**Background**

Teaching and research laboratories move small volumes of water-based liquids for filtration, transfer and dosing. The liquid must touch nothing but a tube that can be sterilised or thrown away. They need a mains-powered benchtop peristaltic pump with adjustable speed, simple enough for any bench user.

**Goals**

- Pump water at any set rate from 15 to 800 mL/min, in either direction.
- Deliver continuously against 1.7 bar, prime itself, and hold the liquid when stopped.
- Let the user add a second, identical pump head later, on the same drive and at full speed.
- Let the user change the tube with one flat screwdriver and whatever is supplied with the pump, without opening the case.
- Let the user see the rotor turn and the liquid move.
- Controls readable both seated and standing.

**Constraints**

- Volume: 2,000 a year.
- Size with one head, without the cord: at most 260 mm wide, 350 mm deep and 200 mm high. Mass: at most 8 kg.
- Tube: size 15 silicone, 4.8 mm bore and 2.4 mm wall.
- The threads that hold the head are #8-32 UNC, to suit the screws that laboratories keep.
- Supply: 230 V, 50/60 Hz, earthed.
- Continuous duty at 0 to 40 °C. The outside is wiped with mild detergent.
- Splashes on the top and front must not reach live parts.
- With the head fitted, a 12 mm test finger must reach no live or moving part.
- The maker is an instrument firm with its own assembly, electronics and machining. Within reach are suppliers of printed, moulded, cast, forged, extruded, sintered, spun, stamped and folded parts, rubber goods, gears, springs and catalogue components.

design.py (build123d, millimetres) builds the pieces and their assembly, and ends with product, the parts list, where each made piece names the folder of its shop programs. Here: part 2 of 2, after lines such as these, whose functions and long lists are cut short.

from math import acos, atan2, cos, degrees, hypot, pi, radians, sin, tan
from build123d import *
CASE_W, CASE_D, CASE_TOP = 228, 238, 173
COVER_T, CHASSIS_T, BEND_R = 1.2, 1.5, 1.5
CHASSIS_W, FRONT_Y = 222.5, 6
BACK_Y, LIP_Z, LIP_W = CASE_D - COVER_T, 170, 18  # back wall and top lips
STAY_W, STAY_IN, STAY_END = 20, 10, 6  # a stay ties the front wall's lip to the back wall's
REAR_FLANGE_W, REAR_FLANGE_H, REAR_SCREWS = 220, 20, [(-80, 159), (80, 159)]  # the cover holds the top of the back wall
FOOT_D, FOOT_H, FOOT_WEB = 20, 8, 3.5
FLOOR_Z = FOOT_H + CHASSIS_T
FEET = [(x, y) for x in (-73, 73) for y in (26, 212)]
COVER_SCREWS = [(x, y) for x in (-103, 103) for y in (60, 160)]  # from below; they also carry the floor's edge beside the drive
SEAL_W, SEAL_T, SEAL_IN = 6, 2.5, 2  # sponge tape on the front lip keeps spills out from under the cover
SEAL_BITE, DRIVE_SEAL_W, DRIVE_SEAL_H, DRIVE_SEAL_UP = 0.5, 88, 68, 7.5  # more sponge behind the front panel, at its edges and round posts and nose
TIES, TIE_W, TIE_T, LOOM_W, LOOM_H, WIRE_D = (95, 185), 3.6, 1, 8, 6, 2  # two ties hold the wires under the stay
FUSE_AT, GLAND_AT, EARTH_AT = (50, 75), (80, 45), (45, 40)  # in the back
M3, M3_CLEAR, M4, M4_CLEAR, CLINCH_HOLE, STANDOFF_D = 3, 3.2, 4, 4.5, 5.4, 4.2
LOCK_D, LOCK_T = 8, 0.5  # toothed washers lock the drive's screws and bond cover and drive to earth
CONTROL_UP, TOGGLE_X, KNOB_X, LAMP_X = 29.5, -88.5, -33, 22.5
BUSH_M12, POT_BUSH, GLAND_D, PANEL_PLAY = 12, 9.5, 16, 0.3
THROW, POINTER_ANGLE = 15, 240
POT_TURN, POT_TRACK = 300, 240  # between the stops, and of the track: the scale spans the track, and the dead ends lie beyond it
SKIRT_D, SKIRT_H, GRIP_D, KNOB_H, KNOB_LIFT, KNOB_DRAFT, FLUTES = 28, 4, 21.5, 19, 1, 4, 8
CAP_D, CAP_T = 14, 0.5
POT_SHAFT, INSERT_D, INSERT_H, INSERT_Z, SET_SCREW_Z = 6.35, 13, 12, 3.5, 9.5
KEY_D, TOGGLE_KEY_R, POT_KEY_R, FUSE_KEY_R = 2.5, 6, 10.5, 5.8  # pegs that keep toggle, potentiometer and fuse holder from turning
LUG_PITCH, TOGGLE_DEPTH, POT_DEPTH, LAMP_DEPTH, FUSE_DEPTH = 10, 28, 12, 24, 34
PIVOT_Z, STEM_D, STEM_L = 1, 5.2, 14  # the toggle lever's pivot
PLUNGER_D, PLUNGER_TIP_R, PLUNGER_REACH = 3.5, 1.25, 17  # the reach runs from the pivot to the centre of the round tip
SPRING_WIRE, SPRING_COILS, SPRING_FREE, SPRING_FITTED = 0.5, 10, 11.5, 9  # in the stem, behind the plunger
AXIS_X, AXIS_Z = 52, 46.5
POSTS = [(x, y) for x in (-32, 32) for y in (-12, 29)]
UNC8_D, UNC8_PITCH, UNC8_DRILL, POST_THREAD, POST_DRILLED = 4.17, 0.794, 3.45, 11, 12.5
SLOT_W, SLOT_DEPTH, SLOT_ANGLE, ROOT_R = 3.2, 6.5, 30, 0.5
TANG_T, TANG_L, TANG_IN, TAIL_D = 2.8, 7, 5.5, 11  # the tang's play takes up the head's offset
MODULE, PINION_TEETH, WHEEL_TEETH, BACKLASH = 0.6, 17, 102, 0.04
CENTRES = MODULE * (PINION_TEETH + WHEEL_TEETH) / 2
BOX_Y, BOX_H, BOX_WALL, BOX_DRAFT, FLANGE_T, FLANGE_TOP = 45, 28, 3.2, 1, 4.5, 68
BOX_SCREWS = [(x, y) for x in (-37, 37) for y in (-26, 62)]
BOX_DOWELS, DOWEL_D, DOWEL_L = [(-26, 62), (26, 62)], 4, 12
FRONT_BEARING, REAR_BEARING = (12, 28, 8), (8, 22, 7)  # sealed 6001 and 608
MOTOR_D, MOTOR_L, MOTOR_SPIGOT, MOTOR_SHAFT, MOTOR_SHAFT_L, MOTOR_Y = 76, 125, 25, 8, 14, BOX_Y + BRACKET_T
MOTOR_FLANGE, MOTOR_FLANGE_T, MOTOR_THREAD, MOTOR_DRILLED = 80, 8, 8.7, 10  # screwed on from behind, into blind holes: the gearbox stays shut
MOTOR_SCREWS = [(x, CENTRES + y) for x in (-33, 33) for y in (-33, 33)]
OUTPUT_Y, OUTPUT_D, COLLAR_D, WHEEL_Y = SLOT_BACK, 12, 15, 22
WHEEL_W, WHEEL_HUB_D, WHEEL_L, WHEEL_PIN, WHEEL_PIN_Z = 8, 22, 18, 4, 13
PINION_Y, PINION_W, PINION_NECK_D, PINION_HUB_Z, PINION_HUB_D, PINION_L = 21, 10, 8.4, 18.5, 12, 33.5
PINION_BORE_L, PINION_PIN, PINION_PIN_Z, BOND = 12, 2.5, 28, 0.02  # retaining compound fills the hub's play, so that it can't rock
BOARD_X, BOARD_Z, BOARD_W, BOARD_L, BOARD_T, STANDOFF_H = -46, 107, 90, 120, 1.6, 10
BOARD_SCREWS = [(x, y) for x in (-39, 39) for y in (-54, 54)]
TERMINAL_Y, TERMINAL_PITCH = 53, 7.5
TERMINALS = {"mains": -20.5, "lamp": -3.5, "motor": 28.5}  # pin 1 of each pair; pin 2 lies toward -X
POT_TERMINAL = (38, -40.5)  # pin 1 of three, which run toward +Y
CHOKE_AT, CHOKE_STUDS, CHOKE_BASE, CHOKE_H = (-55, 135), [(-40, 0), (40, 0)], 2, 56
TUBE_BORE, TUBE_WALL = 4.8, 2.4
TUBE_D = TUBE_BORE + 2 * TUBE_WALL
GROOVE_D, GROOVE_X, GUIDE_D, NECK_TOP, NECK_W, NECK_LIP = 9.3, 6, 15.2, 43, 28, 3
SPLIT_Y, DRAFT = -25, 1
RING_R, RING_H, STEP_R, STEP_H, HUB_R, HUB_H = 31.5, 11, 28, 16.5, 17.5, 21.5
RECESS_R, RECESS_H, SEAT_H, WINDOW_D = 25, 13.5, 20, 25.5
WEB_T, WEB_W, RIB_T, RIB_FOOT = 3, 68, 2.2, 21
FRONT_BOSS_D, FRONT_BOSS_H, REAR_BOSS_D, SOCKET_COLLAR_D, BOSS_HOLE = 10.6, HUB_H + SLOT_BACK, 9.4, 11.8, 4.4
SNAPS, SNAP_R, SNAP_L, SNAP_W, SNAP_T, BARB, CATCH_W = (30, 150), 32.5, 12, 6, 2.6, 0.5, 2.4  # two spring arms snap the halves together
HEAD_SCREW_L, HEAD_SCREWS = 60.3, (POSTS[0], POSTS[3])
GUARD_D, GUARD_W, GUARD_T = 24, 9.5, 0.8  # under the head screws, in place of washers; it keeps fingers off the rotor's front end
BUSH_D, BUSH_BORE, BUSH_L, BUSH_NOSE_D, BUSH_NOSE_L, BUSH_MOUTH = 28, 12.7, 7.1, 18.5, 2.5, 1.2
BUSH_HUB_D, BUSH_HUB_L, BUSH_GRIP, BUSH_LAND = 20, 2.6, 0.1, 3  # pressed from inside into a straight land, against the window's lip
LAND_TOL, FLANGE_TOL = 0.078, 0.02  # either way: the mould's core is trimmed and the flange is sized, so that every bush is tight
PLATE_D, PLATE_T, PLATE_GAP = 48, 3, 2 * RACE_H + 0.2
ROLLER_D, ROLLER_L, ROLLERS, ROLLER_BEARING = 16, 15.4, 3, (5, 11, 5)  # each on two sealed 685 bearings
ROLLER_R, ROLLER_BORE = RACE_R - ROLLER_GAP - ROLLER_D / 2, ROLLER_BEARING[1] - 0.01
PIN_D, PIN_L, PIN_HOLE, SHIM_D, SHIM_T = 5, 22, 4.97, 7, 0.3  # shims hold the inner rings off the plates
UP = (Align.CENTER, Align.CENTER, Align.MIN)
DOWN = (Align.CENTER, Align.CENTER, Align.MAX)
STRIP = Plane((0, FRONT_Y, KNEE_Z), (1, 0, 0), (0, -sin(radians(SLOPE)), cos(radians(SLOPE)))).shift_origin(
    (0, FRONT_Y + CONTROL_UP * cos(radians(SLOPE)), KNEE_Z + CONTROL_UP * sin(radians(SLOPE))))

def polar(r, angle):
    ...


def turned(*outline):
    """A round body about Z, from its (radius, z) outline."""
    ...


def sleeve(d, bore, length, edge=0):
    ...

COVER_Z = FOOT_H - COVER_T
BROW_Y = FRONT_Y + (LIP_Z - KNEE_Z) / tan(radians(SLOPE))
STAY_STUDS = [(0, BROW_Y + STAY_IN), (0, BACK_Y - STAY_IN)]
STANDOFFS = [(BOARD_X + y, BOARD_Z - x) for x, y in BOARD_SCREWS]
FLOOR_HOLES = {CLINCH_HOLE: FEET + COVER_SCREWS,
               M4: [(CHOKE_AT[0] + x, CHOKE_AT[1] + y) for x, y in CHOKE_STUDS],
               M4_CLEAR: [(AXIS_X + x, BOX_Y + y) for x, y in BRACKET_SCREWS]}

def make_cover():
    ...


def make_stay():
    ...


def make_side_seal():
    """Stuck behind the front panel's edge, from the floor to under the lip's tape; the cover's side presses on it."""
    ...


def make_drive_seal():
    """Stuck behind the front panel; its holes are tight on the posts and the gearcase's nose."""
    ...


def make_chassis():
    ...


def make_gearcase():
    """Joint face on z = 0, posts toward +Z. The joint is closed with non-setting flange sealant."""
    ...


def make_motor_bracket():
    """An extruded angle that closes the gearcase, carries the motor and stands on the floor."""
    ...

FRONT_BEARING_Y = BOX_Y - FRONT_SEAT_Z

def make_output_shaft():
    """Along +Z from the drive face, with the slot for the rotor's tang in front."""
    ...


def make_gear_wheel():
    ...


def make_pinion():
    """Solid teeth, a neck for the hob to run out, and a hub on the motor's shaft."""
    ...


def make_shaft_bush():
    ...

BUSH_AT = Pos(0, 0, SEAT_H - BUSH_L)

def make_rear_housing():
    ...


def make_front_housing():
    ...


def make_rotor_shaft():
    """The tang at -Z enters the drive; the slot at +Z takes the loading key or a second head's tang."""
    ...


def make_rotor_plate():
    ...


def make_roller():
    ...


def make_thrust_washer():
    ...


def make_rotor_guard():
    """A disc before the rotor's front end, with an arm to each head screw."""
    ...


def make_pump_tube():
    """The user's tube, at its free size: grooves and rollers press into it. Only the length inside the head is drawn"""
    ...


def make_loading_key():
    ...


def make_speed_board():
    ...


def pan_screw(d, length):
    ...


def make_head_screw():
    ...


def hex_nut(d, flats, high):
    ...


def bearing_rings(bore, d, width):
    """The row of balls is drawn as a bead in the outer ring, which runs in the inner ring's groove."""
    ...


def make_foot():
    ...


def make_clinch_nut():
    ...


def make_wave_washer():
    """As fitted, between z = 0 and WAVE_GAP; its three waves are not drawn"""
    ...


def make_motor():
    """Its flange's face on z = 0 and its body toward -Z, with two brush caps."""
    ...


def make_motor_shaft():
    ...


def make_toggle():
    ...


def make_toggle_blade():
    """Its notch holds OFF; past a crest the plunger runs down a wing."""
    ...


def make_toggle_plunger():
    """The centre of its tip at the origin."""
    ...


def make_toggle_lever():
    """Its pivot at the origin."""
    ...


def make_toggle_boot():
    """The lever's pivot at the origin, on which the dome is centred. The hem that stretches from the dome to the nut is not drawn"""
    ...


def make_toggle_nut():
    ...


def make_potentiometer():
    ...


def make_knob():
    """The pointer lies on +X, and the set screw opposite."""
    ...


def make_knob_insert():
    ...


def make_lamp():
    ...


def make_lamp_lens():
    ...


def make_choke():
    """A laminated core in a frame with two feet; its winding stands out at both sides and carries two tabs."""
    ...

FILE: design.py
def make_cable_tie():
    """Round the stay, whose underside is at z = 0, and the wires below it."""
    with BuildPart() as tie:
        with BuildSketch(Plane.XZ):
            side = [(LOOM_W / 2, -LOOM_H), (STAY_W / 2, 0), (STAY_W / 2, CHASSIS_T)]
            inside = Polygon(*side, *[(-x, z) for x, z in side[::-1]], align=None)
            offset(amount=TIE_T)
            add(inside, mode=Mode.SUBTRACT)
        extrude(amount=TIE_W / 2, both=True)
        with Locations((0, 0, -LOOM_H)):
            Box(5, TIE_W + 2, 4.5, align=DOWN)
    return tie.part


def make_fuse_holder():
    """For a 5 x 20 cartridge, with two tags at its inner end."""
    with BuildPart() as holder:
        add(turned((0, 6 - FUSE_DEPTH), (BUSH_M12 / 2, 6 - FUSE_DEPTH), (BUSH_M12 / 2, 0), (7.5, 0), (7.5, 3), (4.5, 3), (4.5, -5), (2.7, -5), (2.7, -24), (0, -24)))
        with Locations((FUSE_KEY_R, 0)):
            Cylinder(KEY_D / 2, CHASSIS_T - 0.2, align=DOWN)
        with Locations((0, 0, -FUSE_DEPTH)), GridLocations(7, 0, 2, 1):
            Box(0.6, 4.8, 6, align=UP)
    return holder.part


def make_fuse_cap():
    with BuildPart() as cap:
        add(turned((0, -4), (4.5, -4), (4.5, 3), (6.5, 3), (6.5, 7), (0, 7)))
        with Locations((0, 0, 7)):
            Box(9, 1.4, 1.5, align=DOWN, mode=Mode.SUBTRACT)
    return cap.part


def make_gland():
    with BuildPart() as gland:
        add(turned((5, -8), (GLAND_D / 2, -8), (GLAND_D / 2, 0), (7.6, 0), (7.6, 5.5), (10.6, 5.5), (10.6, 19), (7.6, 25), (3.5, 25), (3.5, 15), (5, 15)))
        add(hex_nut(10, 19, 3.5))
    return gland.part


def make_earth_tag():
    with BuildPart() as tag:
        with BuildSketch():
            Circle(4)
            Rectangle(14, 4, align=(Align.MIN, Align.CENTER))
            Circle(2.15, mode=Mode.SUBTRACT)
        extrude(amount=0.8)
    return tag.part


def make_plug():
    """An earthed CEE 7/7 plug; the cord enters at the origin."""
    with BuildPart() as plug:
        add(turned((0, 0), (6, 0), (8, 18), (18, 28), (18, 46), (0, 46)))
        with Locations((0, 0, 46)), GridLocations(19, 0, 2, 1):
            Cylinder(2.4, 19, align=UP)
    return plug.part


# ---- Places
def facing(y, x=0, z=0, turn=0):
    """On the pump's axis or beside it, with +Z toward the user."""
    return Location(Plane.XZ) * Location((AXIS_X + x, AXIS_Z + z, -y), (0, 0, turn))


def rearward(y, x=0, z=0, turn=0):
    return facing(y, x, z, turn) * Rotation(0, 180, 0)


def on_strip(x, high=0, turn=0):
    return Location(STRIP) * Location((x, 0, high), (0, 0, turn))


def on_back(at, high=0):
    return Location((at[0], BACK_Y + high, at[1]), (-90, 0, 0))


def from_below(x, y, z):
    return Location((x, y, z), (180, 0, 0))


def point(place, *local):
    return list((place * Pos(*local)).position)


def across(length):
    return Rotation(0, 90, 0) * Pos(0, 0, -length / 2)


if __name__ == "__main__":
    FLIP = Rotation(180, 0, 0)
    rotor, wheel_at, pinion_at = facing(SPLIT_Y, turn=SLOT_ANGLE), rearward(WHEEL_Y, turn=SLOT_ANGLE), rearward(PINION_Y, z=CENTRES, turn=-90)
    roller_at = [rotor * Pos(*polar(ROLLER_R, 360 * k / ROLLERS)) for k in range(ROLLERS)]
    lever_at = on_strip(TOGGLE_X, PIVOT_Z)
    plunger_at, spring_at = lever_at * Pos(0, 0, -PLUNGER_REACH), lever_at * Pos(0, 0, -SPRING_FITTED)
    knob_at, motor_at = on_strip(KNOB_X, KNOB_LIFT, POINTER_ANGLE), facing(MOTOR_Y, z=CENTRES)
    board_at, choke_at = on_back((BOARD_X, BOARD_Z), -STANDOFF_H) * FLIP * Rotation(0, 0, -90), Pos(*CHOKE_AT, FLOOR_Z)
    plug_at = Location(Plane((30, CASE_D + 70, 18), (0, 1, 0), (-1, 0, 0)))
    roller_ends = [at * side * Pos(0, 0, ROLLER_L / 2) for at in roller_at for side in (FLIP, Location())]
    head_screw_at = [facing(SPLIT_Y - FRONT_BOSS_H - GUARD_T, x, z) for x, z in HEAD_SCREWS]
    side_seal, side_seal_x = make_side_seal(), CASE_W / 2 - COVER_T + SEAL_BITE
    stay_z = LIP_Z - 2 * CHASSIS_T
    tag_at = on_back(EARTH_AT, -CHASSIS_T - 3.2) * FLIP
    inner_6001, outer_6001 = bearing_rings(*FRONT_BEARING)
    inner_608, outer_608 = bearing_rings(*REAR_BEARING)
    inner_685, outer_685 = bearing_rings(*ROLLER_BEARING)
    foot, clinch_nut, lock_washer, on_washer = make_foot(), make_clinch_nut(), sleeve(LOCK_D, 4.3, LOCK_T), Pos(0, 0, LOCK_T)
    SCREW_L = {"Foot": 8, "Cover": 6, "Rear": 6, "Bracket": 8, "Gearcase": 12, "Motor": 16}
    screw = {use: pan_screw(M4, length) for use, length in SCREW_L.items()}
    seats = {"Cover": [from_below(x, y, COVER_Z) for x, y in COVER_SCREWS], "Bracket": [from_below(x, y, FOOT_H) for x, y in FLOOR_HOLES[M4_CLEAR]],
             "Gearcase": [facing(BOX_Y - FLANGE_T, x, z) for x, z in BOX_SCREWS], "Motor": [rearward(MOTOR_Y + MOTOR_FLANGE_T, x, z) for x, z in MOTOR_SCREWS],
             "Choke": [choke_at * Pos(x, y, CHOKE_BASE) for x, y in CHOKE_STUDS], "Earth": [tag_at * Pos(0, 0, 0.8)],
             "Rear": [on_back(at, COVER_T) for at in REAR_SCREWS], "Stay": [from_below(x, y, stay_z) for x, y in STAY_STUDS]}
    bush, plate, washer, roller, tie = make_shaft_bush(), make_rotor_plate(), make_thrust_washer(), make_roller(), make_cable_tie()
    head_screw, stud, m12_nut, m4_nut = make_head_screw(), sleeve(M4, 0, 12), hex_nut(BUSH_M12, 15, 3), hex_nut(M4, 7, 3.2)

    assembly = Compound(children=[
        Location() * make_chassis(),  # Chassis-1
        Location() * make_cover(),  # Cover-1
        *[Pos(x, y, FLOOR_Z) * clinch_nut for x, y in FEET + COVER_SCREWS],  # Clinch nut
        *[on_back(at, -CHASSIS_T) * FLIP * clinch_nut for at in REAR_SCREWS],  # Rear clinch nut
        *[Pos(x, y, FOOT_H) * foot for x, y in FEET],  # Foot
        *[from_below(x, y, FOOT_H - FOOT_WEB) * screw["Foot"] for x, y in FEET],  # Foot screw
        *[at * lock_washer for at in seats["Cover"]],  # Cover washer
        *[at * on_washer * screw["Cover"] for at in seats["Cover"]],  # Cover screw
        *[at * lock_washer for at in seats["Rear"]],  # Rear washer
        *[at * on_washer * screw["Rear"] for at in seats["Rear"]],  # Rear screw
        Pos(0, BROW_Y + SEAL_IN + SEAL_W / 2, LIP_Z) * Box(CASE_W - 2 * COVER_T, SEAL_W, SEAL_T, align=UP),  # Lip seal-1
        *[Pos(x, 0, 0) * side_seal for x in (-side_seal_x, side_seal_x - SEAL_W)],  # Side seal
        facing(FRONT_Y + CHASSIS_T + SEAL_T) * make_drive_seal(),  # Drive seal-1
        Pos(0, 0, stay_z) * make_stay(),  # Stay-1
        *[Pos(0, y, stay_z) * tie for y in TIES],  # Cable tie
        *[from_below(x, y, LIP_Z) * sleeve(M4, 0, 8) for x, y in STAY_STUDS],  # Stay stud
        *[at * lock_washer for at in seats["Stay"]],  # Stay washer
        *[at * on_washer * m4_nut for at in seats["Stay"]],  # Stay nut
        on_strip(TOGGLE_X) * make_toggle(),  # Toggle switch-1
        lever_at * make_toggle_lever(),  # Toggle lever-1
        spring_at * sleeve(PLUNGER_D, PLUNGER_D - 2 * SPRING_WIRE, SPRING_FITTED),  # Toggle spring-1
        plunger_at * make_toggle_plunger(),  # Toggle plunger-1
        lever_at * make_toggle_blade(),  # Toggle blade-1
        on_strip(TOGGLE_X) * sleeve(16.5, BUSH_M12 + 0.2, LOCK_T),  # Toggle washer-1
        on_strip(TOGGLE_X, LOCK_T) * make_toggle_nut(),  # Toggle nut-1
        lever_at * make_toggle_boot(),  # Toggle boot-1
        on_strip(KNOB_X) * make_potentiometer(),  # Potentiometer-1
        on_strip(KNOB_X, -1.45) * sleeve(POT_SHAFT - 0.03, 0, 17),  # Potentiometer shaft-1
        on_strip(KNOB_X) * hex_nut(POT_BUSH, 12.7, 2.4),  # Potentiometer nut-1
        knob_at * make_knob(),  # Knob-1
        knob_at * Pos(0, 0, INSERT_Z) * make_knob_insert(),  # Knob insert-1
        knob_at * Pos(0, 0, KNOB_H - CAP_T) * sleeve(CAP_D, 0, CAP_T),  # Knob cap-1
        knob_at * Location((-POT_SHAFT / 2 - 5 + 0.015, 0, SET_SCREW_Z), (0, -90, 0)) * Cylinder(1.5, 5, align=DOWN),  # Set screw-1
        on_strip(LAMP_X) * make_lamp(),  # Lamp-1
        on_strip(LAMP_X, 2) * make_lamp_lens(),  # Lamp lens-1
        on_strip(LAMP_X, -CHASSIS_T) * FLIP * m12_nut,  # Panel nut-1
        on_back(FUSE_AT) * make_fuse_holder(),  # Fuse holder-1
        on_back(FUSE_AT, -24) * sleeve(5.2, 0, 20),  # Fuse-1
        on_back(FUSE_AT) * make_fuse_cap(),  # Fuse cap-1
        on_back(FUSE_AT, -CHASSIS_T) * FLIP * m12_nut,  # Panel nut-2
        on_back(GLAND_AT) * make_gland(),  # Cord gland-1
        on_back(GLAND_AT, -CHASSIS_T) * FLIP * hex_nut(GLAND_D, 22, 5),  # Gland nut-1
        on_back(EARTH_AT) * FLIP * stud,  # Earth stud-1
        tag_at * make_earth_tag(),  # Earth tag-1
        seats["Earth"][0] * lock_washer,  # Earth washer-1
        *[at * m4_nut for at in (tag_at * Pos(0, 0, -3.2), seats["Earth"][0] * on_washer)],  # Earth nut
        plug_at * make_plug(),  # Mains plug-1
        *[on_back(at) * FLIP * sleeve(STANDOFF_D, M3, STANDOFF_H) for at in STANDOFFS],  # Standoff
        board_at * make_speed_board(),  # Speed board-1
        *[board_at * Pos(x, y, BOARD_T) * pan_screw(3, 6) for x, y in BOARD_SCREWS],  # Board screw
        choke_at * make_choke(),  # Choke-1
        *[choke_at * Pos(x, y, -CHASSIS_T) * stud for x, y in CHOKE_STUDS],  # Choke stud
        *[at * lock_washer for at in seats["Choke"]],  # Choke washer
        *[at * on_washer * m4_nut for at in seats["Choke"]],  # Choke nut
        facing(BOX_Y) * make_gearcase(),  # Gearcase-1
        facing(BOX_Y) * make_motor_bracket(),  # Motor bracket-1
        *[rearward(BOX_Y - FLANGE_T, x, z) * sleeve(DOWEL_D, 0, DOWEL_L, 0.3) for x, z in BOX_DOWELS],  # Dowel
        *[at * lock_washer for at in seats["Gearcase"]],  # Gearcase washer
        *[at * on_washer * screw["Gearcase"] for at in seats["Gearcase"]],  # Gearcase screw
        *[at * lock_washer for at in seats["Bracket"]],  # Bracket washer
        *[at * on_washer * screw["Bracket"] for at in seats["Bracket"]],  # Bracket screw
        motor_at * make_motor(),  # Motor-1
        facing(MOTOR_Y, z=CENTRES, turn=90) * make_motor_shaft(),  # Motor shaft-1
        *[at * lock_washer for at in seats["Motor"]],  # Motor washer
        *[at * on_washer * screw["Motor"] for at in seats["Motor"]],  # Motor screw
        pinion_at * make_pinion(),  # Pinion-1
        pinion_at * Pos(0, 0, PINION_PIN_Z) * across(PINION_HUB_D) * sleeve(PINION_PIN, 1.5, PINION_HUB_D),  # Pinion pin-1
        rearward(0, turn=SLOT_ANGLE) * make_output_shaft(),  # Output shaft-1
        wheel_at * make_gear_wheel(),  # Gear wheel-1
        wheel_at * Pos(0, 0, WHEEL_PIN_Z) * across(WHEEL_HUB_D) * sleeve(WHEEL_PIN, 2.4, WHEEL_HUB_D),  # Wheel pin-1
        rearward(FRONT_BEARING_Y) * inner_6001,  # Front bearing inner-1
        rearward(FRONT_BEARING_Y) * outer_6001,  # Front bearing outer-1
        rearward(BOX_Y) * inner_608,  # Rear bearing inner-1
        rearward(BOX_Y) * outer_608,  # Rear bearing outer-1
        rearward(BOX_Y + REAR_BEARING[2]) * make_wave_washer(),  # Wave washer-1
        rearward(SPLIT_Y) * make_rear_housing(),  # Rear housing-1
        facing(SPLIT_Y) * make_front_housing(),  # Front housing-1
        *[side(SPLIT_Y) * BUSH_AT * bush for side in (rearward, facing)],  # Shaft bush
        rotor * make_rotor_shaft(),  # Rotor shaft-1
        *[rotor * side * Pos(0, 0, PLATE_GAP / 2) * plate for side in (FLIP, Location())],  # Rotor plate
        *[rotor * side * Pos(0, 0, PLATE_GAP / 2 + PLATE_T) * washer for side in (FLIP, Location())],  # Thrust washer
        *[at * Pos(0, 0, -PIN_L / 2) * sleeve(PIN_D, 0, PIN_L, 0.3) for at in roller_at],  # Roller pin
        *[at * Pos(0, 0, -ROLLER_L / 2) * roller for at in roller_at],  # Roller
        *[at * FLIP * inner_685 for at in roller_ends],  # Roller bearing inner
        *[at * FLIP * outer_685 for at in roller_ends],  # Roller bearing outer
        *[at * sleeve(SHIM_D, PIN_D + 0.1, SHIM_T) for at in roller_ends],  # Roller shim
        facing(SPLIT_Y) * make_pump_tube(),  # Pump tube-1
        facing(SPLIT_Y - FRONT_BOSS_H) * make_rotor_guard(),  # Rotor guard-1
        *[at * Rotation(0, 0, 60) * head_screw for at in head_screw_at],  # Head screw
        Pos(10, CASE_D + 15, 0) * make_loading_key(),  # Loading key-1
    ])

    # Wiring: each end is a point and the way its wire leaves there
    OUT, IN, TO_FRONT, TO_BACK, ABOVE, BELOW = list(STRIP.z_dir), list(-STRIP.z_dir), [0, -1, 0], [0, 1, 0], [0, 0, 1], [0, 0, -1]
    terminal = lambda name, k: (point(board_at, TERMINALS[name] - k * TERMINAL_PITCH, TERMINAL_Y + 4.5, BOARD_T + 3), [1, 0, 0])
    pot_terminal = lambda k: (point(board_at, POT_TERMINAL[0] + 4.5, POT_TERMINAL[1] + k * TERMINAL_PITCH, BOARD_T + 3), BELOW)
    choke_tab = lambda k: (point(choke_at, 10 * k, -23, CHOKE_H), ABOVE)
    toggle_lug = lambda throw, pole: (point(on_strip(TOGGLE_X), throw * LUG_PITCH, pole * LUG_PITCH, -TOGGLE_DEPTH), IN)
    pot_lug = lambda k: (point(on_strip(KNOB_X), 6 * k, -19, -POT_DEPTH), list(-STRIP.y_dir))
    lamp_lug = lambda k: (point(on_strip(LAMP_X), 3 * k, 0, -LAMP_DEPTH), TO_BACK)
    fuse_lug = lambda k: (point(on_back(FUSE_AT), 3.5 * k, 0, -FUSE_DEPTH), TO_FRONT)
    brush_lead = lambda k: (point(motor_at, 5 * k, 28, -MOTOR_L), TO_BACK)
    cord_end = (point(on_back(GLAND_AT), 0, 0, -14), TO_FRONT)

    def wire(colour, start, end, *via, d=WIRE_D):
        stations = [start, *via, (end[0], [-v for v in end[1]])]
        return {"d": d, "finish": f"{colour} plastic", "through": [["frame", at, way] for at, way in stations]}

    def tied(k):
        """The place of the loom's wire k in both ties, four in a row."""
        return [([WIRE_D * (k % 4 + 0.5) - LOOM_W / 2, y, stay_z - WIRE_D * (k // 4 + 0.5)], TO_BACK) for y in TIES]

    LOOM = [  # from the controls to the back
        ("brown", toggle_lug(0, 1), fuse_lug(-1)),  # the first pole switches the live core both ways
        ("brown", toggle_lug(-1, 1), terminal("mains", 1)),
        ("red", toggle_lug(0, 0), choke_tab(-1)),  # the other two poles cross the armature leads
        ("black", toggle_lug(0, -1), terminal("motor", 0)),
        ("black", toggle_lug(1, 0), brush_lead(1)), ("red", toggle_lug(1, -1), brush_lead(-1)),
        ("brown", lamp_lug(-1), terminal("lamp", 0)), ("blue", lamp_lug(1), terminal("lamp", 1)),
        *[(colour, pot_lug(1 - k), pot_terminal(k), (list(Vector(pot_terminal(k)[0]) - (0, 22, 3)), BELOW)) for k, colour in enumerate(("white", "orange", "grey"))],
    ]

    def copies(name, count):
        return [f"{name}-{k + 1}" for k in range(count)]

    def put(names, way, travel):
        return {"put": names if isinstance(names, list) else [names], "from": way, "travel": travel}

    def screwed(use, way):
        return [put(copies(f"{use} {part}", len(seats[use])), way, SCREW_L[use] + 2) for part in ("washer", "screw")]

    def made(folder, material, finish):
        return {"folder": folder, "material": material, "finish": finish}

    def thread(male, d, pitch, start, end):
        return {"threads": [{"male": male, "d": d, "pitch": pitch, "from": [0, 0, start], "to": [0, 0, end]}]}

    def hinge(name, on, place, axis, **more):
        return {"name": name, "type": "hinge", "on": on, "moves": name, "at": point(place), "axis": axis, **more}

    def arm(name, angle):
        x, y = root = polar(SNAP_R + SNAP_T / 2, angle)
        return {"name": name, "of": "Front housing-1", "box": [[x - SNAP_W, y - SNAP_W, -2 * SNAP_L], [x + SNAP_W, y + SNAP_W, -0.5]], "range": [0, 3.2],
                "at": point(facing(SPLIT_Y), *root, 0), "axis": list(Plane(facing(SPLIT_Y, turn=angle - 90)).x_dir)}

    def act(name, joint, grip, at, by, curve, source, hold="Chassis-1"):
        return {"act": name, "joint": joint, "from": curve[0][0], "to": curve[-1][0], "grip": grip, "at": at, "hold": hold, "by": by, "curve": curve, "source": source}

    # At 1.27 N m and 600 rpm the armature takes 0.72 A, which the choke holds to 1 A rms, for 87 W at the motor's shaft
    MOTOR = "permanent-magnet DC motor 180 V 0.95 A 120 W 3600 rpm, class F, 76 x 125, flange 80, with thermal cut-out, shaft seal and cross-drilled shaft"
    TOGGLE = ("toggle switch 3PDT on-off-on 250 V 10 A, 180 V DC 2 A, screw terminals, keyed M12 bush, operating force 5 N, with its plunger on a "
              f"compression spring {SPRING_WIRE} x {PLUNGER_D}, free length {SPRING_FREE}, {SPRING_COILS} active coils, 2.4 N/mm")
    BOOT = "silicone rubber boot for a bat lever, moulded on a ring nut M12 x 0.75, with a lip that seals on the panel"
    POT = f"potentiometer 10k linear 2 W 500 V, turns {POT_TURN} deg, electrical angle {POT_TRACK} deg, 3/8-32 bush, insulated 1/4 inch shaft"
    KNOB = "fluted phenolic control knob, skirt 28, with pointer, bright inlay and brass insert for a 1/4 inch shaft, tapped M3"
    LAMP = "neon indicator lamp 230 V 0.3 W with resistor, red, M12, flying leads"
    HOLDER = "panel fuse holder 5 x 20, 250 V 6.3 A"
    UNSCREW = round((HEAD_SCREW_L + SPLIT_Y - FRONT_BOSS_H - GUARD_T) / UNC8_PITCH * 360)
    SCREWS_OUT = {"screw 1": UNSCREW, "screw 2": UNSCREW}
    PULL_OFF, PART = 12, 22
    RATIO = PINION_TEETH / WHEEL_TEETH
    CROSS = list((wheel_at * Pos(1, 0, 0)).position - wheel_at.position)
    HOUSINGS, TANG = ["Front housing-1", "Rear housing-1"], [["Rotor shaft-1", "Output shaft-1"]]
    DETENT, GROOVES = ["Toggle plunger-1", "Toggle blade-1"], [["Pump tube-1", half] for half in HOUSINGS]
    ROLLED, tube_end = [["Pump tube-1", name] for name in copies("Roller", ROLLERS)], point(facing(SPLIT_Y - TUBE_BORE / 2, GROOVE_X, NECK_TOP))
    THREAD = [["Head screw-1", "Rotor guard-1"], ["Head screw-1", "Gearcase-1"]]
    screw_head, rear_boss, front_boss = point(head_screw_at[0], 0, 0, 2), point(facing(SPLIT_Y / 3, *POSTS[1])), point(facing(SPLIT_Y - FRONT_BOSS_H + 6, *POSTS[1]))

    product = {
        "name": "Benchtop variable-speed peristaltic pump",
        "yearly": 2000,
        "pieces": {
            "Chassis": made("chassis", "steel DC01", "#c4c6d0 paint"),
            "Cover": made("cover", "steel DC01", "#2f6cb8 paint"),
            "Stay": made("stay", "galvanised steel DX51D", "zinc steel"),
            "Gearcase": made("gearcase", "aluminium A380", "#24508c paint"),
            "Motor bracket": made("motor_bracket", "aluminium 6063-T6", "aluminium"),
            "Pinion": made("pinion", "alloy steel 42CrMo4", "blackened steel"),
            "Gear wheel": made("gear_wheel", "steel C45", "blackened steel"),
            "Output shaft": made("output_shaft", "alloy steel 42CrMo4", "blackened steel"),
            "Speed board": made("speed_board", "FR4", "green plastic"),
            "Rear housing": made("rear_housing", "PC", "clear"),
            "Front housing": made("front_housing", "PC", "clear"),
            "Shaft bush": made("shaft_bush", "sintered bronze", "bronze"),
            "Rotor shaft": made("rotor_shaft", "stainless steel 420", "stainless steel"),
            "Rotor plate": made("rotor_plate", "stainless steel 304", "stainless steel"),
            "Roller": made("roller", "stainless steel 303", "stainless steel"),
            "Thrust washer": made("thrust_washer", "acetal (POM)", "white plastic"),
            "Loading key": made("loading_key", "stainless steel 304", "stainless steel"),
            "Pump tube": {"bought": f"silicone pump tube size 15, {TUBE_BORE} x {TUBE_D}, 50 Shore A", "material": "silicone", "finish": "clear",
                          "tube": TUBE_D, "prop": True},  # the user's ware, wound round the rotor with the key
            "Roller pin": {"bought": "ground dowel pin ISO 2338 5 h8 x 22", "material": "stainless steel 420", "finish": "stainless steel"},
            "Roller shim": {"bought": "shim ring 5 x 7 x 0.3, stainless", "material": "stainless steel 304", "finish": "stainless steel"},
            "Rotor guard": made("rotor_guard", "stainless steel 304", "stainless steel"),
            "Head screw": {"bought": "slotted fillister screw #8-32 x 2-3/8, stainless", "material": "stainless steel 304", "finish": "stainless steel",
                           **thread(True, UNC8_D, UNC8_PITCH, 15 - HEAD_SCREW_L, -HEAD_SCREW_L)},
            "Motor": {"bought": MOTOR, "finish": "black paint", "grams": 2000},
            "Motor shaft": {"bought": MOTOR, "finish": "steel"},
            "Pinion pin": {"bought": "spring pin ISO 8752 2.5 x 12", "material": "spring steel", "finish": "blackened steel"},
            "Wheel pin": {"bought": "spring pin ISO 8752 4 x 22", "material": "spring steel", "finish": "blackened steel"},
            **{f"{end} bearing {ring}": {"bought": f"BEARING {size}"} for end, size in (("Front", 6001), ("Rear", 608), ("Roller", 685)) for ring in ("inner", "outer")},
            "Wave washer": {"bought": "wave washer for a 608 bearing, 21.5 x 16.5 x 0.2, free height 2, 30 N at 1", "material": "spring steel", "finish": "blackened steel"},
            "Dowel": {"bought": "ISO2338 4x12"},
            **{f"{use} screw": {"bought": f"ISO7045 M4x{length}"} for use, length in SCREW_L.items()},
            **{f"{use} washer": {"bought": "toothed lock washer DIN 6797 A 4.3", "material": "spring steel", "finish": "zinc steel"} for use in seats},
            "Board screw": {"bought": "ISO7045 M3x6"},
            "Set screw": {"bought": "ISO4026 M3x5"},
            **{name: {"bought": "CLINCH M4"} for name in ("Clinch nut", "Rear clinch nut")},
            "Standoff": {"bought": "STANDOFF M3x10"},
            "Foot": {"bought": "screw-on rubber foot 20 x 8 with washer", "material": "rubber", "finish": "grey rubber"},
            "Toggle switch": {"bought": TOGGLE, "finish": "nickel", "grams": 40, **thread(True, BUSH_M12, 0.75, -CHASSIS_T, 4)},
            "Toggle lever": {"bought": TOGGLE, "finish": "black plastic", "grams": 2},
            "Toggle spring": {"bought": TOGGLE, "material": "spring steel", "finish": "steel"},
            "Toggle plunger": {"bought": TOGGLE, "material": "acetal (POM)", "finish": "white plastic"},
            "Toggle blade": {"bought": TOGGLE, "material": "brass C260", "finish": "brass"},
            "Toggle washer": {"bought": "internal-tooth lock washer for an M12 switch bush", "material": "spring steel", "finish": "blackened steel"},
            "Toggle boot": {"bought": BOOT, "material": "rubber", "finish": "black rubber"},
            "Toggle nut": {"bought": BOOT, "finish": "blackened steel", **thread(False, BUSH_M12, 0.75, 0, 3.5)},
            "Potentiometer": {"bought": POT, "finish": "zinc steel", "grams": 20, **thread(True, POT_BUSH, 0.794, -CHASSIS_T, 4)},
            "Potentiometer shaft": {"bought": POT, "finish": "black plastic", "grams": 1},
            "Potentiometer nut": {"bought": "panel nut 3/8-32", "finish": "zinc steel", **thread(False, POT_BUSH, 0.794, 0, 2.4)},
            "Knob": {"bought": KNOB, "material": "bakelite", "finish": "black plastic"},
            "Knob insert": {"bought": KNOB, "material": "brass C360", "finish": "brass", "threads": [
                {"male": False, "d": M3, "pitch": 0.5, "from": [-INSERT_D / 2, 0, SET_SCREW_Z - INSERT_Z], "to": [-POT_SHAFT / 2, 0, SET_SCREW_Z - INSERT_Z]}]},
            "Knob cap": {"bought": KNOB, "material": "aluminium 5052-H32", "finish": "aluminium"},
            "Lamp": {"bought": LAMP, "finish": "chrome", "grams": 8, **thread(True, BUSH_M12, 0.75, 0, -14)},
            "Lamp lens": {"bought": LAMP, "finish": "#7a0c16 plastic", "grams": 1},
            "Panel nut": {"bought": "panel nut M12 x 0.75", "finish": "zinc steel", **thread(False, BUSH_M12, 0.75, 0, 3)},
            "Fuse holder": {"bought": HOLDER, "finish": "black plastic", "grams": 6,
                            "threads": thread(True, BUSH_M12, 0.75, 0, -12)["threads"] + thread(False, 9, 1, 3, -5)["threads"]},
            "Fuse cap": {"bought": "screw cap of a 5 x 20 fuse holder", "finish": "black plastic", "grams": 2, **thread(True, 9, 1, 3, -4)},
            "Fuse": {"bought": "cartridge fuse 5 x 20, T1.6 A 250 V", "finish": "clear", "material": "glass", "grams": 1},
            "Cord gland": {"bought": "GLAND M16", "finish": "black plastic"},
            "Gland nut": {"bought": "gland lock nut M16 x 1.5", "finish": "black plastic", **thread(False, GLAND_D, 1.5, 0, 5)},
            "Choke": {"bought": "DC armature choke 150 mH 1.2 A 8 ohm, EI 66, with 6.3 tabs", "finish": "dark grey paint", "grams": 700},
            **{f"{edge} seal": {"bought": "self-adhesive closed-cell EPDM sponge tape 6 x 2.5", "material": "foam", "finish": "black rubber"} for edge in ("Lip", "Side")},
            "Drive seal": {"bought": "self-adhesive closed-cell EPDM sponge sheet 2.5, die-cut", "material": "foam", "finish": "black rubber"},
            "Cable tie": {"bought": "cable tie 3.6 x 140", "material": "PA6", "finish": "white plastic"},
            **{f"{use} {part}": {"bought": size} for use, length in (("Earth", 12), ("Choke", 12), ("Stay", 8))
               for part, size in (("stud", f"STUD M4x{length}"), ("nut", "ISO4032 M4"))},
            "Earth tag": {"bought": "ring terminal M4, tinned copper", "material": "copper", "finish": "tin"},
            "Mains plug": {"bought": "earthed mains plug CEE 7/7, 250 V 16 A, on a 3 x 0.75 cord", "finish": "black plastic", "grams": 50},
        },
        "tolerances": {
            "Roller": {"features": [{"at": [ROLLER_BORE / 2, 0, z], "size": "JS6"} for z in (ROLLER_BEARING[2] / 2, ROLLER_L - ROLLER_BEARING[2] / 2)]},
            "Shaft bush": {"features": [{"at": [0, (BUSH_D + BUSH_GRIP) / 2, BUSH_L - BUSH_LAND / 2], "size": [-FLANGE_TOL, FLANGE_TOL]}]},
            **{f"{half} housing": {"features": [{"at": [0, BUSH_D / 2, SEAT_H - BUSH_LAND / 2], "size": [-LAND_TOL, LAND_TOL]}]} for half in ("Rear", "Front")},
        },
        "bodies": {
            "frame": ["Chassis-1"],
            "toggle": ["Toggle lever-1", "Toggle spring-1", "Toggle boot-1"],
            "plunger": ["Toggle plunger-1"],
            "knob": ["Potentiometer shaft-1", "Knob-1", "Knob insert-1", "Knob cap-1", "Set screw-1"],
            "motor": ["Motor shaft-1", "Pinion-1", "Pinion pin-1"],
            "output": ["Output shaft-1", "Gear wheel-1", "Wheel pin-1", "Front bearing inner-1", "Rear bearing inner-1"],
            "head": ["Rear housing-1", "Shaft bush-1"],
            "front half": ["Front housing-1", "Shaft bush-2"],
            "tube": ["Pump tube-1"],
            "rotor": ["Rotor shaft-1", *copies("Rotor plate", 2), *copies("Roller pin", ROLLERS), *copies("Thrust washer", 2),
                      *copies("Roller bearing inner", 2 * ROLLERS), *copies("Roller shim", 2 * ROLLERS)],
            **{f"roller {k}": [f"Roller-{k}", f"Roller bearing outer-{2 * k - 1}", f"Roller bearing outer-{2 * k}"] for k in (1, 2, 3)},
            "guard": ["Rotor guard-1"],
            **{f"screw {k}": [f"Head screw-{k}"] for k in (1, 2)},
        },
        "beside": ["Loading key-1"],
        "joins": [
            *[[name, "Chassis-1", "press"] for name in copies("Clinch nut", 8) + copies("Rear clinch nut", 2) + copies("Standoff", 4)
              + copies("Choke stud", 2) + copies("Stay stud", 2) + ["Earth stud-1"]],
            *[[name, "Chassis-1", "glue"] for name in ["Lip seal-1", *copies("Side seal", 2), "Drive seal-1"]],
            *[[name, "Stay-1", "tie"] for name in copies("Cable tie", 2)],
            ["Toggle boot-1", "Toggle lever-1", "press"],
            ["Pinion-1", "Motor shaft-1", "glue"],
            ["Pinion pin-1", "Pinion-1", "press"], ["Pinion pin-1", "Motor shaft-1", "press"],  # spring pins are drawn as squeezed, without their slit
            ["Wheel pin-1", "Gear wheel-1", "press"], ["Wheel pin-1", "Output shaft-1", "press"],
            ["Front bearing inner-1", "Output shaft-1", "press"], ["Rear bearing inner-1", "Output shaft-1", "press"],
            *[[name, "Motor bracket-1", "press"] for name in copies("Dowel", 2)],
            ["Shaft bush-1", "Rear housing-1", "press"], ["Shaft bush-2", "Front housing-1", "press"],
            *[[name, side, "press"] for name in ["Rotor shaft-1", *copies("Roller pin", ROLLERS)] for side in copies("Rotor plate", 2)],
            *[[f"Roller bearing outer-{k + 1}", f"Roller-{k // 2 + 1}", "press"] for k in range(2 * ROLLERS)],
        ],
        "joints": [
            hinge("toggle", "frame", lever_at, list(STRIP.y_dir), range=[-THROW, THROW], holds_by=DETENT),
            {**hinge("plunger", "toggle", plunger_at, OUT), "type": "slide", "range": [-0.5, 1]},
            hinge("knob", "frame", knob_at, IN, range=[0, POT_TURN], holds_by=["Potentiometer shaft-1", "Potentiometer-1"]),
            hinge("motor", "frame", motor_at, TO_BACK),
            hinge("output", "frame", wheel_at, TO_BACK),
            *[{**hinge(f"screw {k + 1}", "frame", at, TO_FRONT), "type": "screw", "pitch": UNC8_PITCH, "range": [0, UNSCREW], "comes_out": True}
              for k, at in enumerate(head_screw_at)],
            {**hinge("head", "frame", rotor, TO_FRONT), "type": "slide", "range": [0, PULL_OFF], "comes_out": True, "after": SCREWS_OUT},
            {**hinge("front half", "head", rotor, TO_FRONT), "type": "slide", "range": [0, PART], "comes_out": True, "after": SCREWS_OUT, "holds_by": HOUSINGS},
            {**hinge("guard", "front half", rotor, TO_FRONT), "type": "slide", "range": [0, PULL_OFF], "comes_out": True, "after": SCREWS_OUT},
            {**hinge("tube", "head", rotor, TO_FRONT), "type": "slide", "range": [0, PART], "loose": True, "after": {**SCREWS_OUT, "front half": PART}},
            hinge("rotor", "head", rotor, TO_BACK),  # in the opened head the rotor and its loose washers also lift out
            *[hinge(f"roller {k + 1}", "rotor", at, TO_BACK) for k, at in enumerate(roller_at)],  # free: only a loaded tube turns them
        ],
        "stops": [{"joint": "toggle", "at": way * THROW, "between": ["Toggle lever-1", "Toggle switch-1"]} for way in (-1, 1)],
        "springs": [{"copy": "Toggle spring-1", "from": ["plunger", point(spring_at)], "to": ["toggle", point(lever_at)]}],
        "limbs": [arm(f"arm {k + 1}", angle) for k, angle in enumerate(SNAPS)],
        "couples": [
            {"follows": "output", "drive": "motor", "ratio": -RATIO, "between": ["Gear wheel-1", "Pinion-1"]},
        ],
        "followers": [
            {"joint": "plunger", "between": DETENT, "toward": -1},  # its spring keeps it on the blade
            {"joint": "rotor", "between": ["Rotor shaft-1", "Output shaft-1"], "pushed": True},  # the slot pushes the tang round
            *[{"joint": f"arm {k}", "between": [f"arm {k}", "Rear housing-1"], "toward": -1} for k in (1, 2)],  # the catches press the spring arms aside
        ],
        "cables": [  # the mains cord is 1.8 m long, and the wires end in crimped terminals and ferrules
            wire("black", (point(plug_at), [1, 0, 0]), (cord_end[0], TO_BACK), (point(on_back(GLAND_AT), 0, 0, 30), TO_FRONT), d=7),
            wire("yellow", cord_end, (point(tag_at, 14, 0, 0.4), [1, 0, 0])),  # earth
            wire("blue", cord_end, terminal("mains", 0)),
            wire("brown", cord_end, fuse_lug(1)),
            wire("brown", toggle_lug(-1, 1), toggle_lug(1, 1)),
            wire("red", toggle_lug(-1, 0), toggle_lug(1, -1)),
            wire("black", toggle_lug(-1, -1), toggle_lug(1, 0)),
            wire("red", terminal("motor", 1), choke_tab(1), ([18, 200, 95], [-1, -1, 0])),
            *[wire(colour, start, end, *tied(k), *via) for k, (colour, start, end, *via) in enumerate(LOOM)],
        ],
        "order": [
            put("Chassis-1", ABOVE, 10), put(copies("Clinch nut", 8), ABOVE, 5), put(["Earth stud-1", *copies("Standoff", 4)], TO_BACK, 14),
            put(copies("Rear clinch nut", 2), TO_FRONT, 5), put(copies("Stay stud", 2), ABOVE, 10), put(copies("Choke stud", 2), BELOW, 14),
            put(copies("Foot", 4), BELOW, 10), put(copies("Foot screw", 4), BELOW, 14),
            put(["Toggle switch-1", "Toggle lever-1", "Toggle spring-1", *DETENT], IN, 32), put("Toggle washer-1", OUT, 30), put(["Toggle nut-1", "Toggle boot-1"], OUT, 30),
            put(["Potentiometer-1", "Potentiometer shaft-1"], IN, 20), put("Potentiometer nut-1", OUT, 18),
            put(["Knob-1", "Knob insert-1", "Knob cap-1"], OUT, 18), put("Set screw-1", list((knob_at * Pos(-1, 0, 0)).position - knob_at.position), 10),
            put(["Lamp-1", "Lamp lens-1"], OUT, 35), put("Panel nut-1", IN, 33),
            put("Fuse holder-1", TO_BACK, 36), put("Panel nut-2", TO_FRONT, 35), put("Fuse-1", TO_BACK, 30), put("Fuse cap-1", TO_BACK, 10),
            put("Cord gland-1", TO_BACK, 10), put("Gland nut-1", TO_FRONT, 10), put("Mains plug-1", ABOVE, 10),
            put("Earth nut-1", TO_FRONT, 12), put("Earth tag-1", TO_FRONT, 10), put("Earth washer-1", TO_FRONT, 10), put("Earth nut-2", TO_FRONT, 10),
            put("Speed board-1", TO_FRONT, 10), put(copies("Board screw", 4), TO_FRONT, 30),
            {"group": "motor", "steps": [put(["Motor-1", "Motor shaft-1"], TO_BACK, 10), put("Pinion-1", TO_FRONT, 12), put("Pinion pin-1", ABOVE, 14)]},
            {"group": "output", "steps": [
                put("Output shaft-1", TO_FRONT, 10), put("Gear wheel-1", TO_BACK, 32), put("Wheel pin-1", CROSS, 24),
                put(["Front bearing inner-1", "Front bearing outer-1"], TO_FRONT, 18), put(["Rear bearing inner-1", "Rear bearing outer-1"], TO_BACK, 10)]},
            {"group": "drive", "steps": [
                put("Motor bracket-1", ABOVE, 10), put("Wave washer-1", TO_FRONT, 10), put("@output", TO_FRONT, 14), put(copies("Dowel", 2), TO_FRONT, 10),
                put("Gearcase-1", TO_FRONT, 45), *screwed("Gearcase", TO_FRONT), put("@motor", TO_BACK, 38), *screwed("Motor", TO_BACK)]},
            put("Drive seal-1", TO_BACK, 10),
            {"put": ["@drive"], "path": [[0, 12, 0], [0, 0, 6], [110, 0, 0]]}, *screwed("Bracket", BELOW),
            put("Choke-1", ABOVE, 12), put(copies("Choke washer", 2), ABOVE, 10), put(copies("Choke nut", 2), ABOVE, 10),
            {"put": ["Stay-1"], "path": [[0, 0, -8], [CASE_W / 2 + STAY_W, 0, 0]]}, put(copies("Stay washer", 2), BELOW, 8), put(copies("Stay nut", 2), BELOW, 8),
            {"put": copies("Cable tie", 2), "in_place": "tied"}, put("Lip seal-1", ABOVE, 5), put(copies("Side seal", 2), TO_BACK, 5),
            put("Cover-1", TO_BACK, CASE_D + 30), *screwed("Cover", BELOW), *screwed("Rear", TO_BACK),
            *[{"group": f"roller {k}", "steps": [put(f"Roller-{k}", TO_FRONT, 5), *[
                put([f"Roller bearing inner-{n}", f"Roller bearing outer-{n}"], way, 8) for n, way in ((2 * k - 1, TO_BACK), (2 * k, TO_FRONT))]]} for k in (1, 2, 3)],

            {"group": "rotor", "steps": [
                put("Rotor shaft-1", TO_FRONT, 5), put("Rotor plate-1", TO_BACK, 30), put(copies("Roller pin", ROLLERS), TO_FRONT, 24),
                put(copies("Roller shim", 6)[::2], TO_FRONT, 22), *[put(f"@roller {k}", TO_FRONT, 22) for k in (1, 2, 3)], put(copies("Roller shim", 6)[1::2], TO_FRONT, 6),
                put("Rotor plate-2", TO_FRONT, 16), put("Thrust washer-1", TO_BACK, 26), put("Thrust washer-2", TO_FRONT, 14)]},
            {"group": "front half", "steps": [put("Front housing-1", TO_FRONT, 5), put("Shaft bush-2", TO_BACK, 25)]},
            {"group": "head", "steps": [put("Rear housing-1", TO_BACK, 5), put("Shaft bush-1", TO_FRONT, 25), put("@rotor", TO_FRONT, 40),
                                        {"put": ["Pump tube-1"], "in_place": "wound"}, put("@front half", TO_FRONT, 25)]},
            put("@head", TO_FRONT, PULL_OFF), put("Rotor guard-1", TO_FRONT, 5), put(copies("Head screw", 2), TO_FRONT, HEAD_SCREW_L + 2),
            put("Loading key-1", ABOVE, 10),
        ],
        "show": [
            {"move": {"toggle": -THROW}, "seconds": 0.4}, {"light": True, "seconds": 0.3},
            {"move": {"knob": 120, "motor": -180 / RATIO}, "seconds": 1.2},
            {"move": {"knob": 240, "motor": -1080 / RATIO}, "seconds": 2.5, "steady": True},
            {"move": {"knob": 0, "motor": -1260 / RATIO}, "seconds": 1.2},
            {"move": {"toggle": 0}, "seconds": 0.4},
        ],
        "spec": {
            "size": [CASE_W, None, CASE_TOP], "volts": 230, "watts": 160, "rpm": 600, "range_c": [0, 40],
            "mates": [["Gearcase-1", "8-32"]],
            "wetted": ["Pump tube-1"], "meets": ["water"],  # only the user's tube touches the liquid
            "flows": [{"of": "water", "bar": 1.7, "in": point(facing(SPLIT_Y, GROOVE_X, NECK_TOP - 1)), "out": point(facing(SPLIT_Y, -GROOVE_X, NECK_TOP - 1)), "bore": TUBE_BORE}],
            "work": [{"drive": "motor", "by": "motor", "out": "output", "travel": 360 * RATIO, "newtons": 1270, "rated": 320}],
            "loads": [{"joint": "output", "newton_metres": 1.27}],
            "acts": [
                act("undo head screw", "screw 1", "Head screw-1", screw_head, THREAD, [[0, 400], [60, 15], [UNSCREW, 5]], "worked; with a screwdriver"),
                act("pull head off", "head", "Rear housing-1", rear_boss, TANG, [[0, 0.15], [TANG_IN, 0.1], [PULL_OFF, 0.05]], "worked"),
                act("part housings", "front half", "Front housing-1", front_boss, [HOUSINGS, GROOVES[0]],
                    [[0, -10], [0.15, 0], [0.75, 18], [1.5, 6], [SNAP_L + 1, 6], [SNAP_L + 3, 0.2], [PART, 0.2]], "worked", "Rear housing-1"),
                # The tube is peeled out from one end and bends round the rotor plate's rim
                act("pull tube out", "tube", "Pump tube-1", tube_end, [GROOVES[1], *ROLLED], [[0, 0], [0.3, 12], [TUBE_D / 2, 2], [PART, 0]], "worked", "Rear housing-1"),
                act("lay the tube in and sweep it round with the key", "rotor", "Rotor shaft-1", point(rotor, 0, 0, HUB_H), ROLLED,
                    [[turn, 600 if turn % 120 else 250] for turn in range(0, 361, 60)], "maker's loading sheet; torque worked", "Rear housing-1"),
                act("close housings", "front half", "Front housing-1", point(facing(SPLIT_Y), 0, RIB_FOOT, STEP_H), [HOUSINGS, GROOVES[0]],
                    [[PART, 0.2], [SNAP_L + 3, 0.2], [SNAP_L + 1.5, 16], [SNAP_L, 6], [1, 6], [0.75, -4], [0.3, 4], [0, 40]], "worked", "Rear housing-1"),
                act("seat head on the drive", "head", "Rear housing-1", rear_boss, TANG, [[PULL_OFF, 0.05], [TANG_IN, 0.1], [0, 0.15]], "worked"),
                act("tighten head screw", "screw 1", "Head screw-1", screw_head, THREAD, [[UNSCREW, 5], [60, 15], [0, 500]], "usual for #8-32 on polycarbonate"),
                *[act(f"flick toggle to {name}", "toggle", "Toggle boot-1", point(on_strip(TOGGLE_X), 0, 0, 24), [DETENT, "Toggle spring-1"],
                      [[0, 4.5], [4 * way, 5], [7 * way, -1], [THROW * way, -1.5]], "worked; without the boot's pull") for name, way in (("CW", -1), ("CCW", 1))],
                *[act(f"turn speed {name}", "knob", "Knob-1", point(knob_at, 0, GRIP_D / 2 - 1, 12), ["wiper and grease of the bought potentiometer"],
                      [[start, 25], [POT_TURN / 2, 20], [POT_TURN - start, 20]], "usual for such potentiometers") for name, start in (("up", 0), ("to zero", POT_TURN))],
            ],
        },
    }
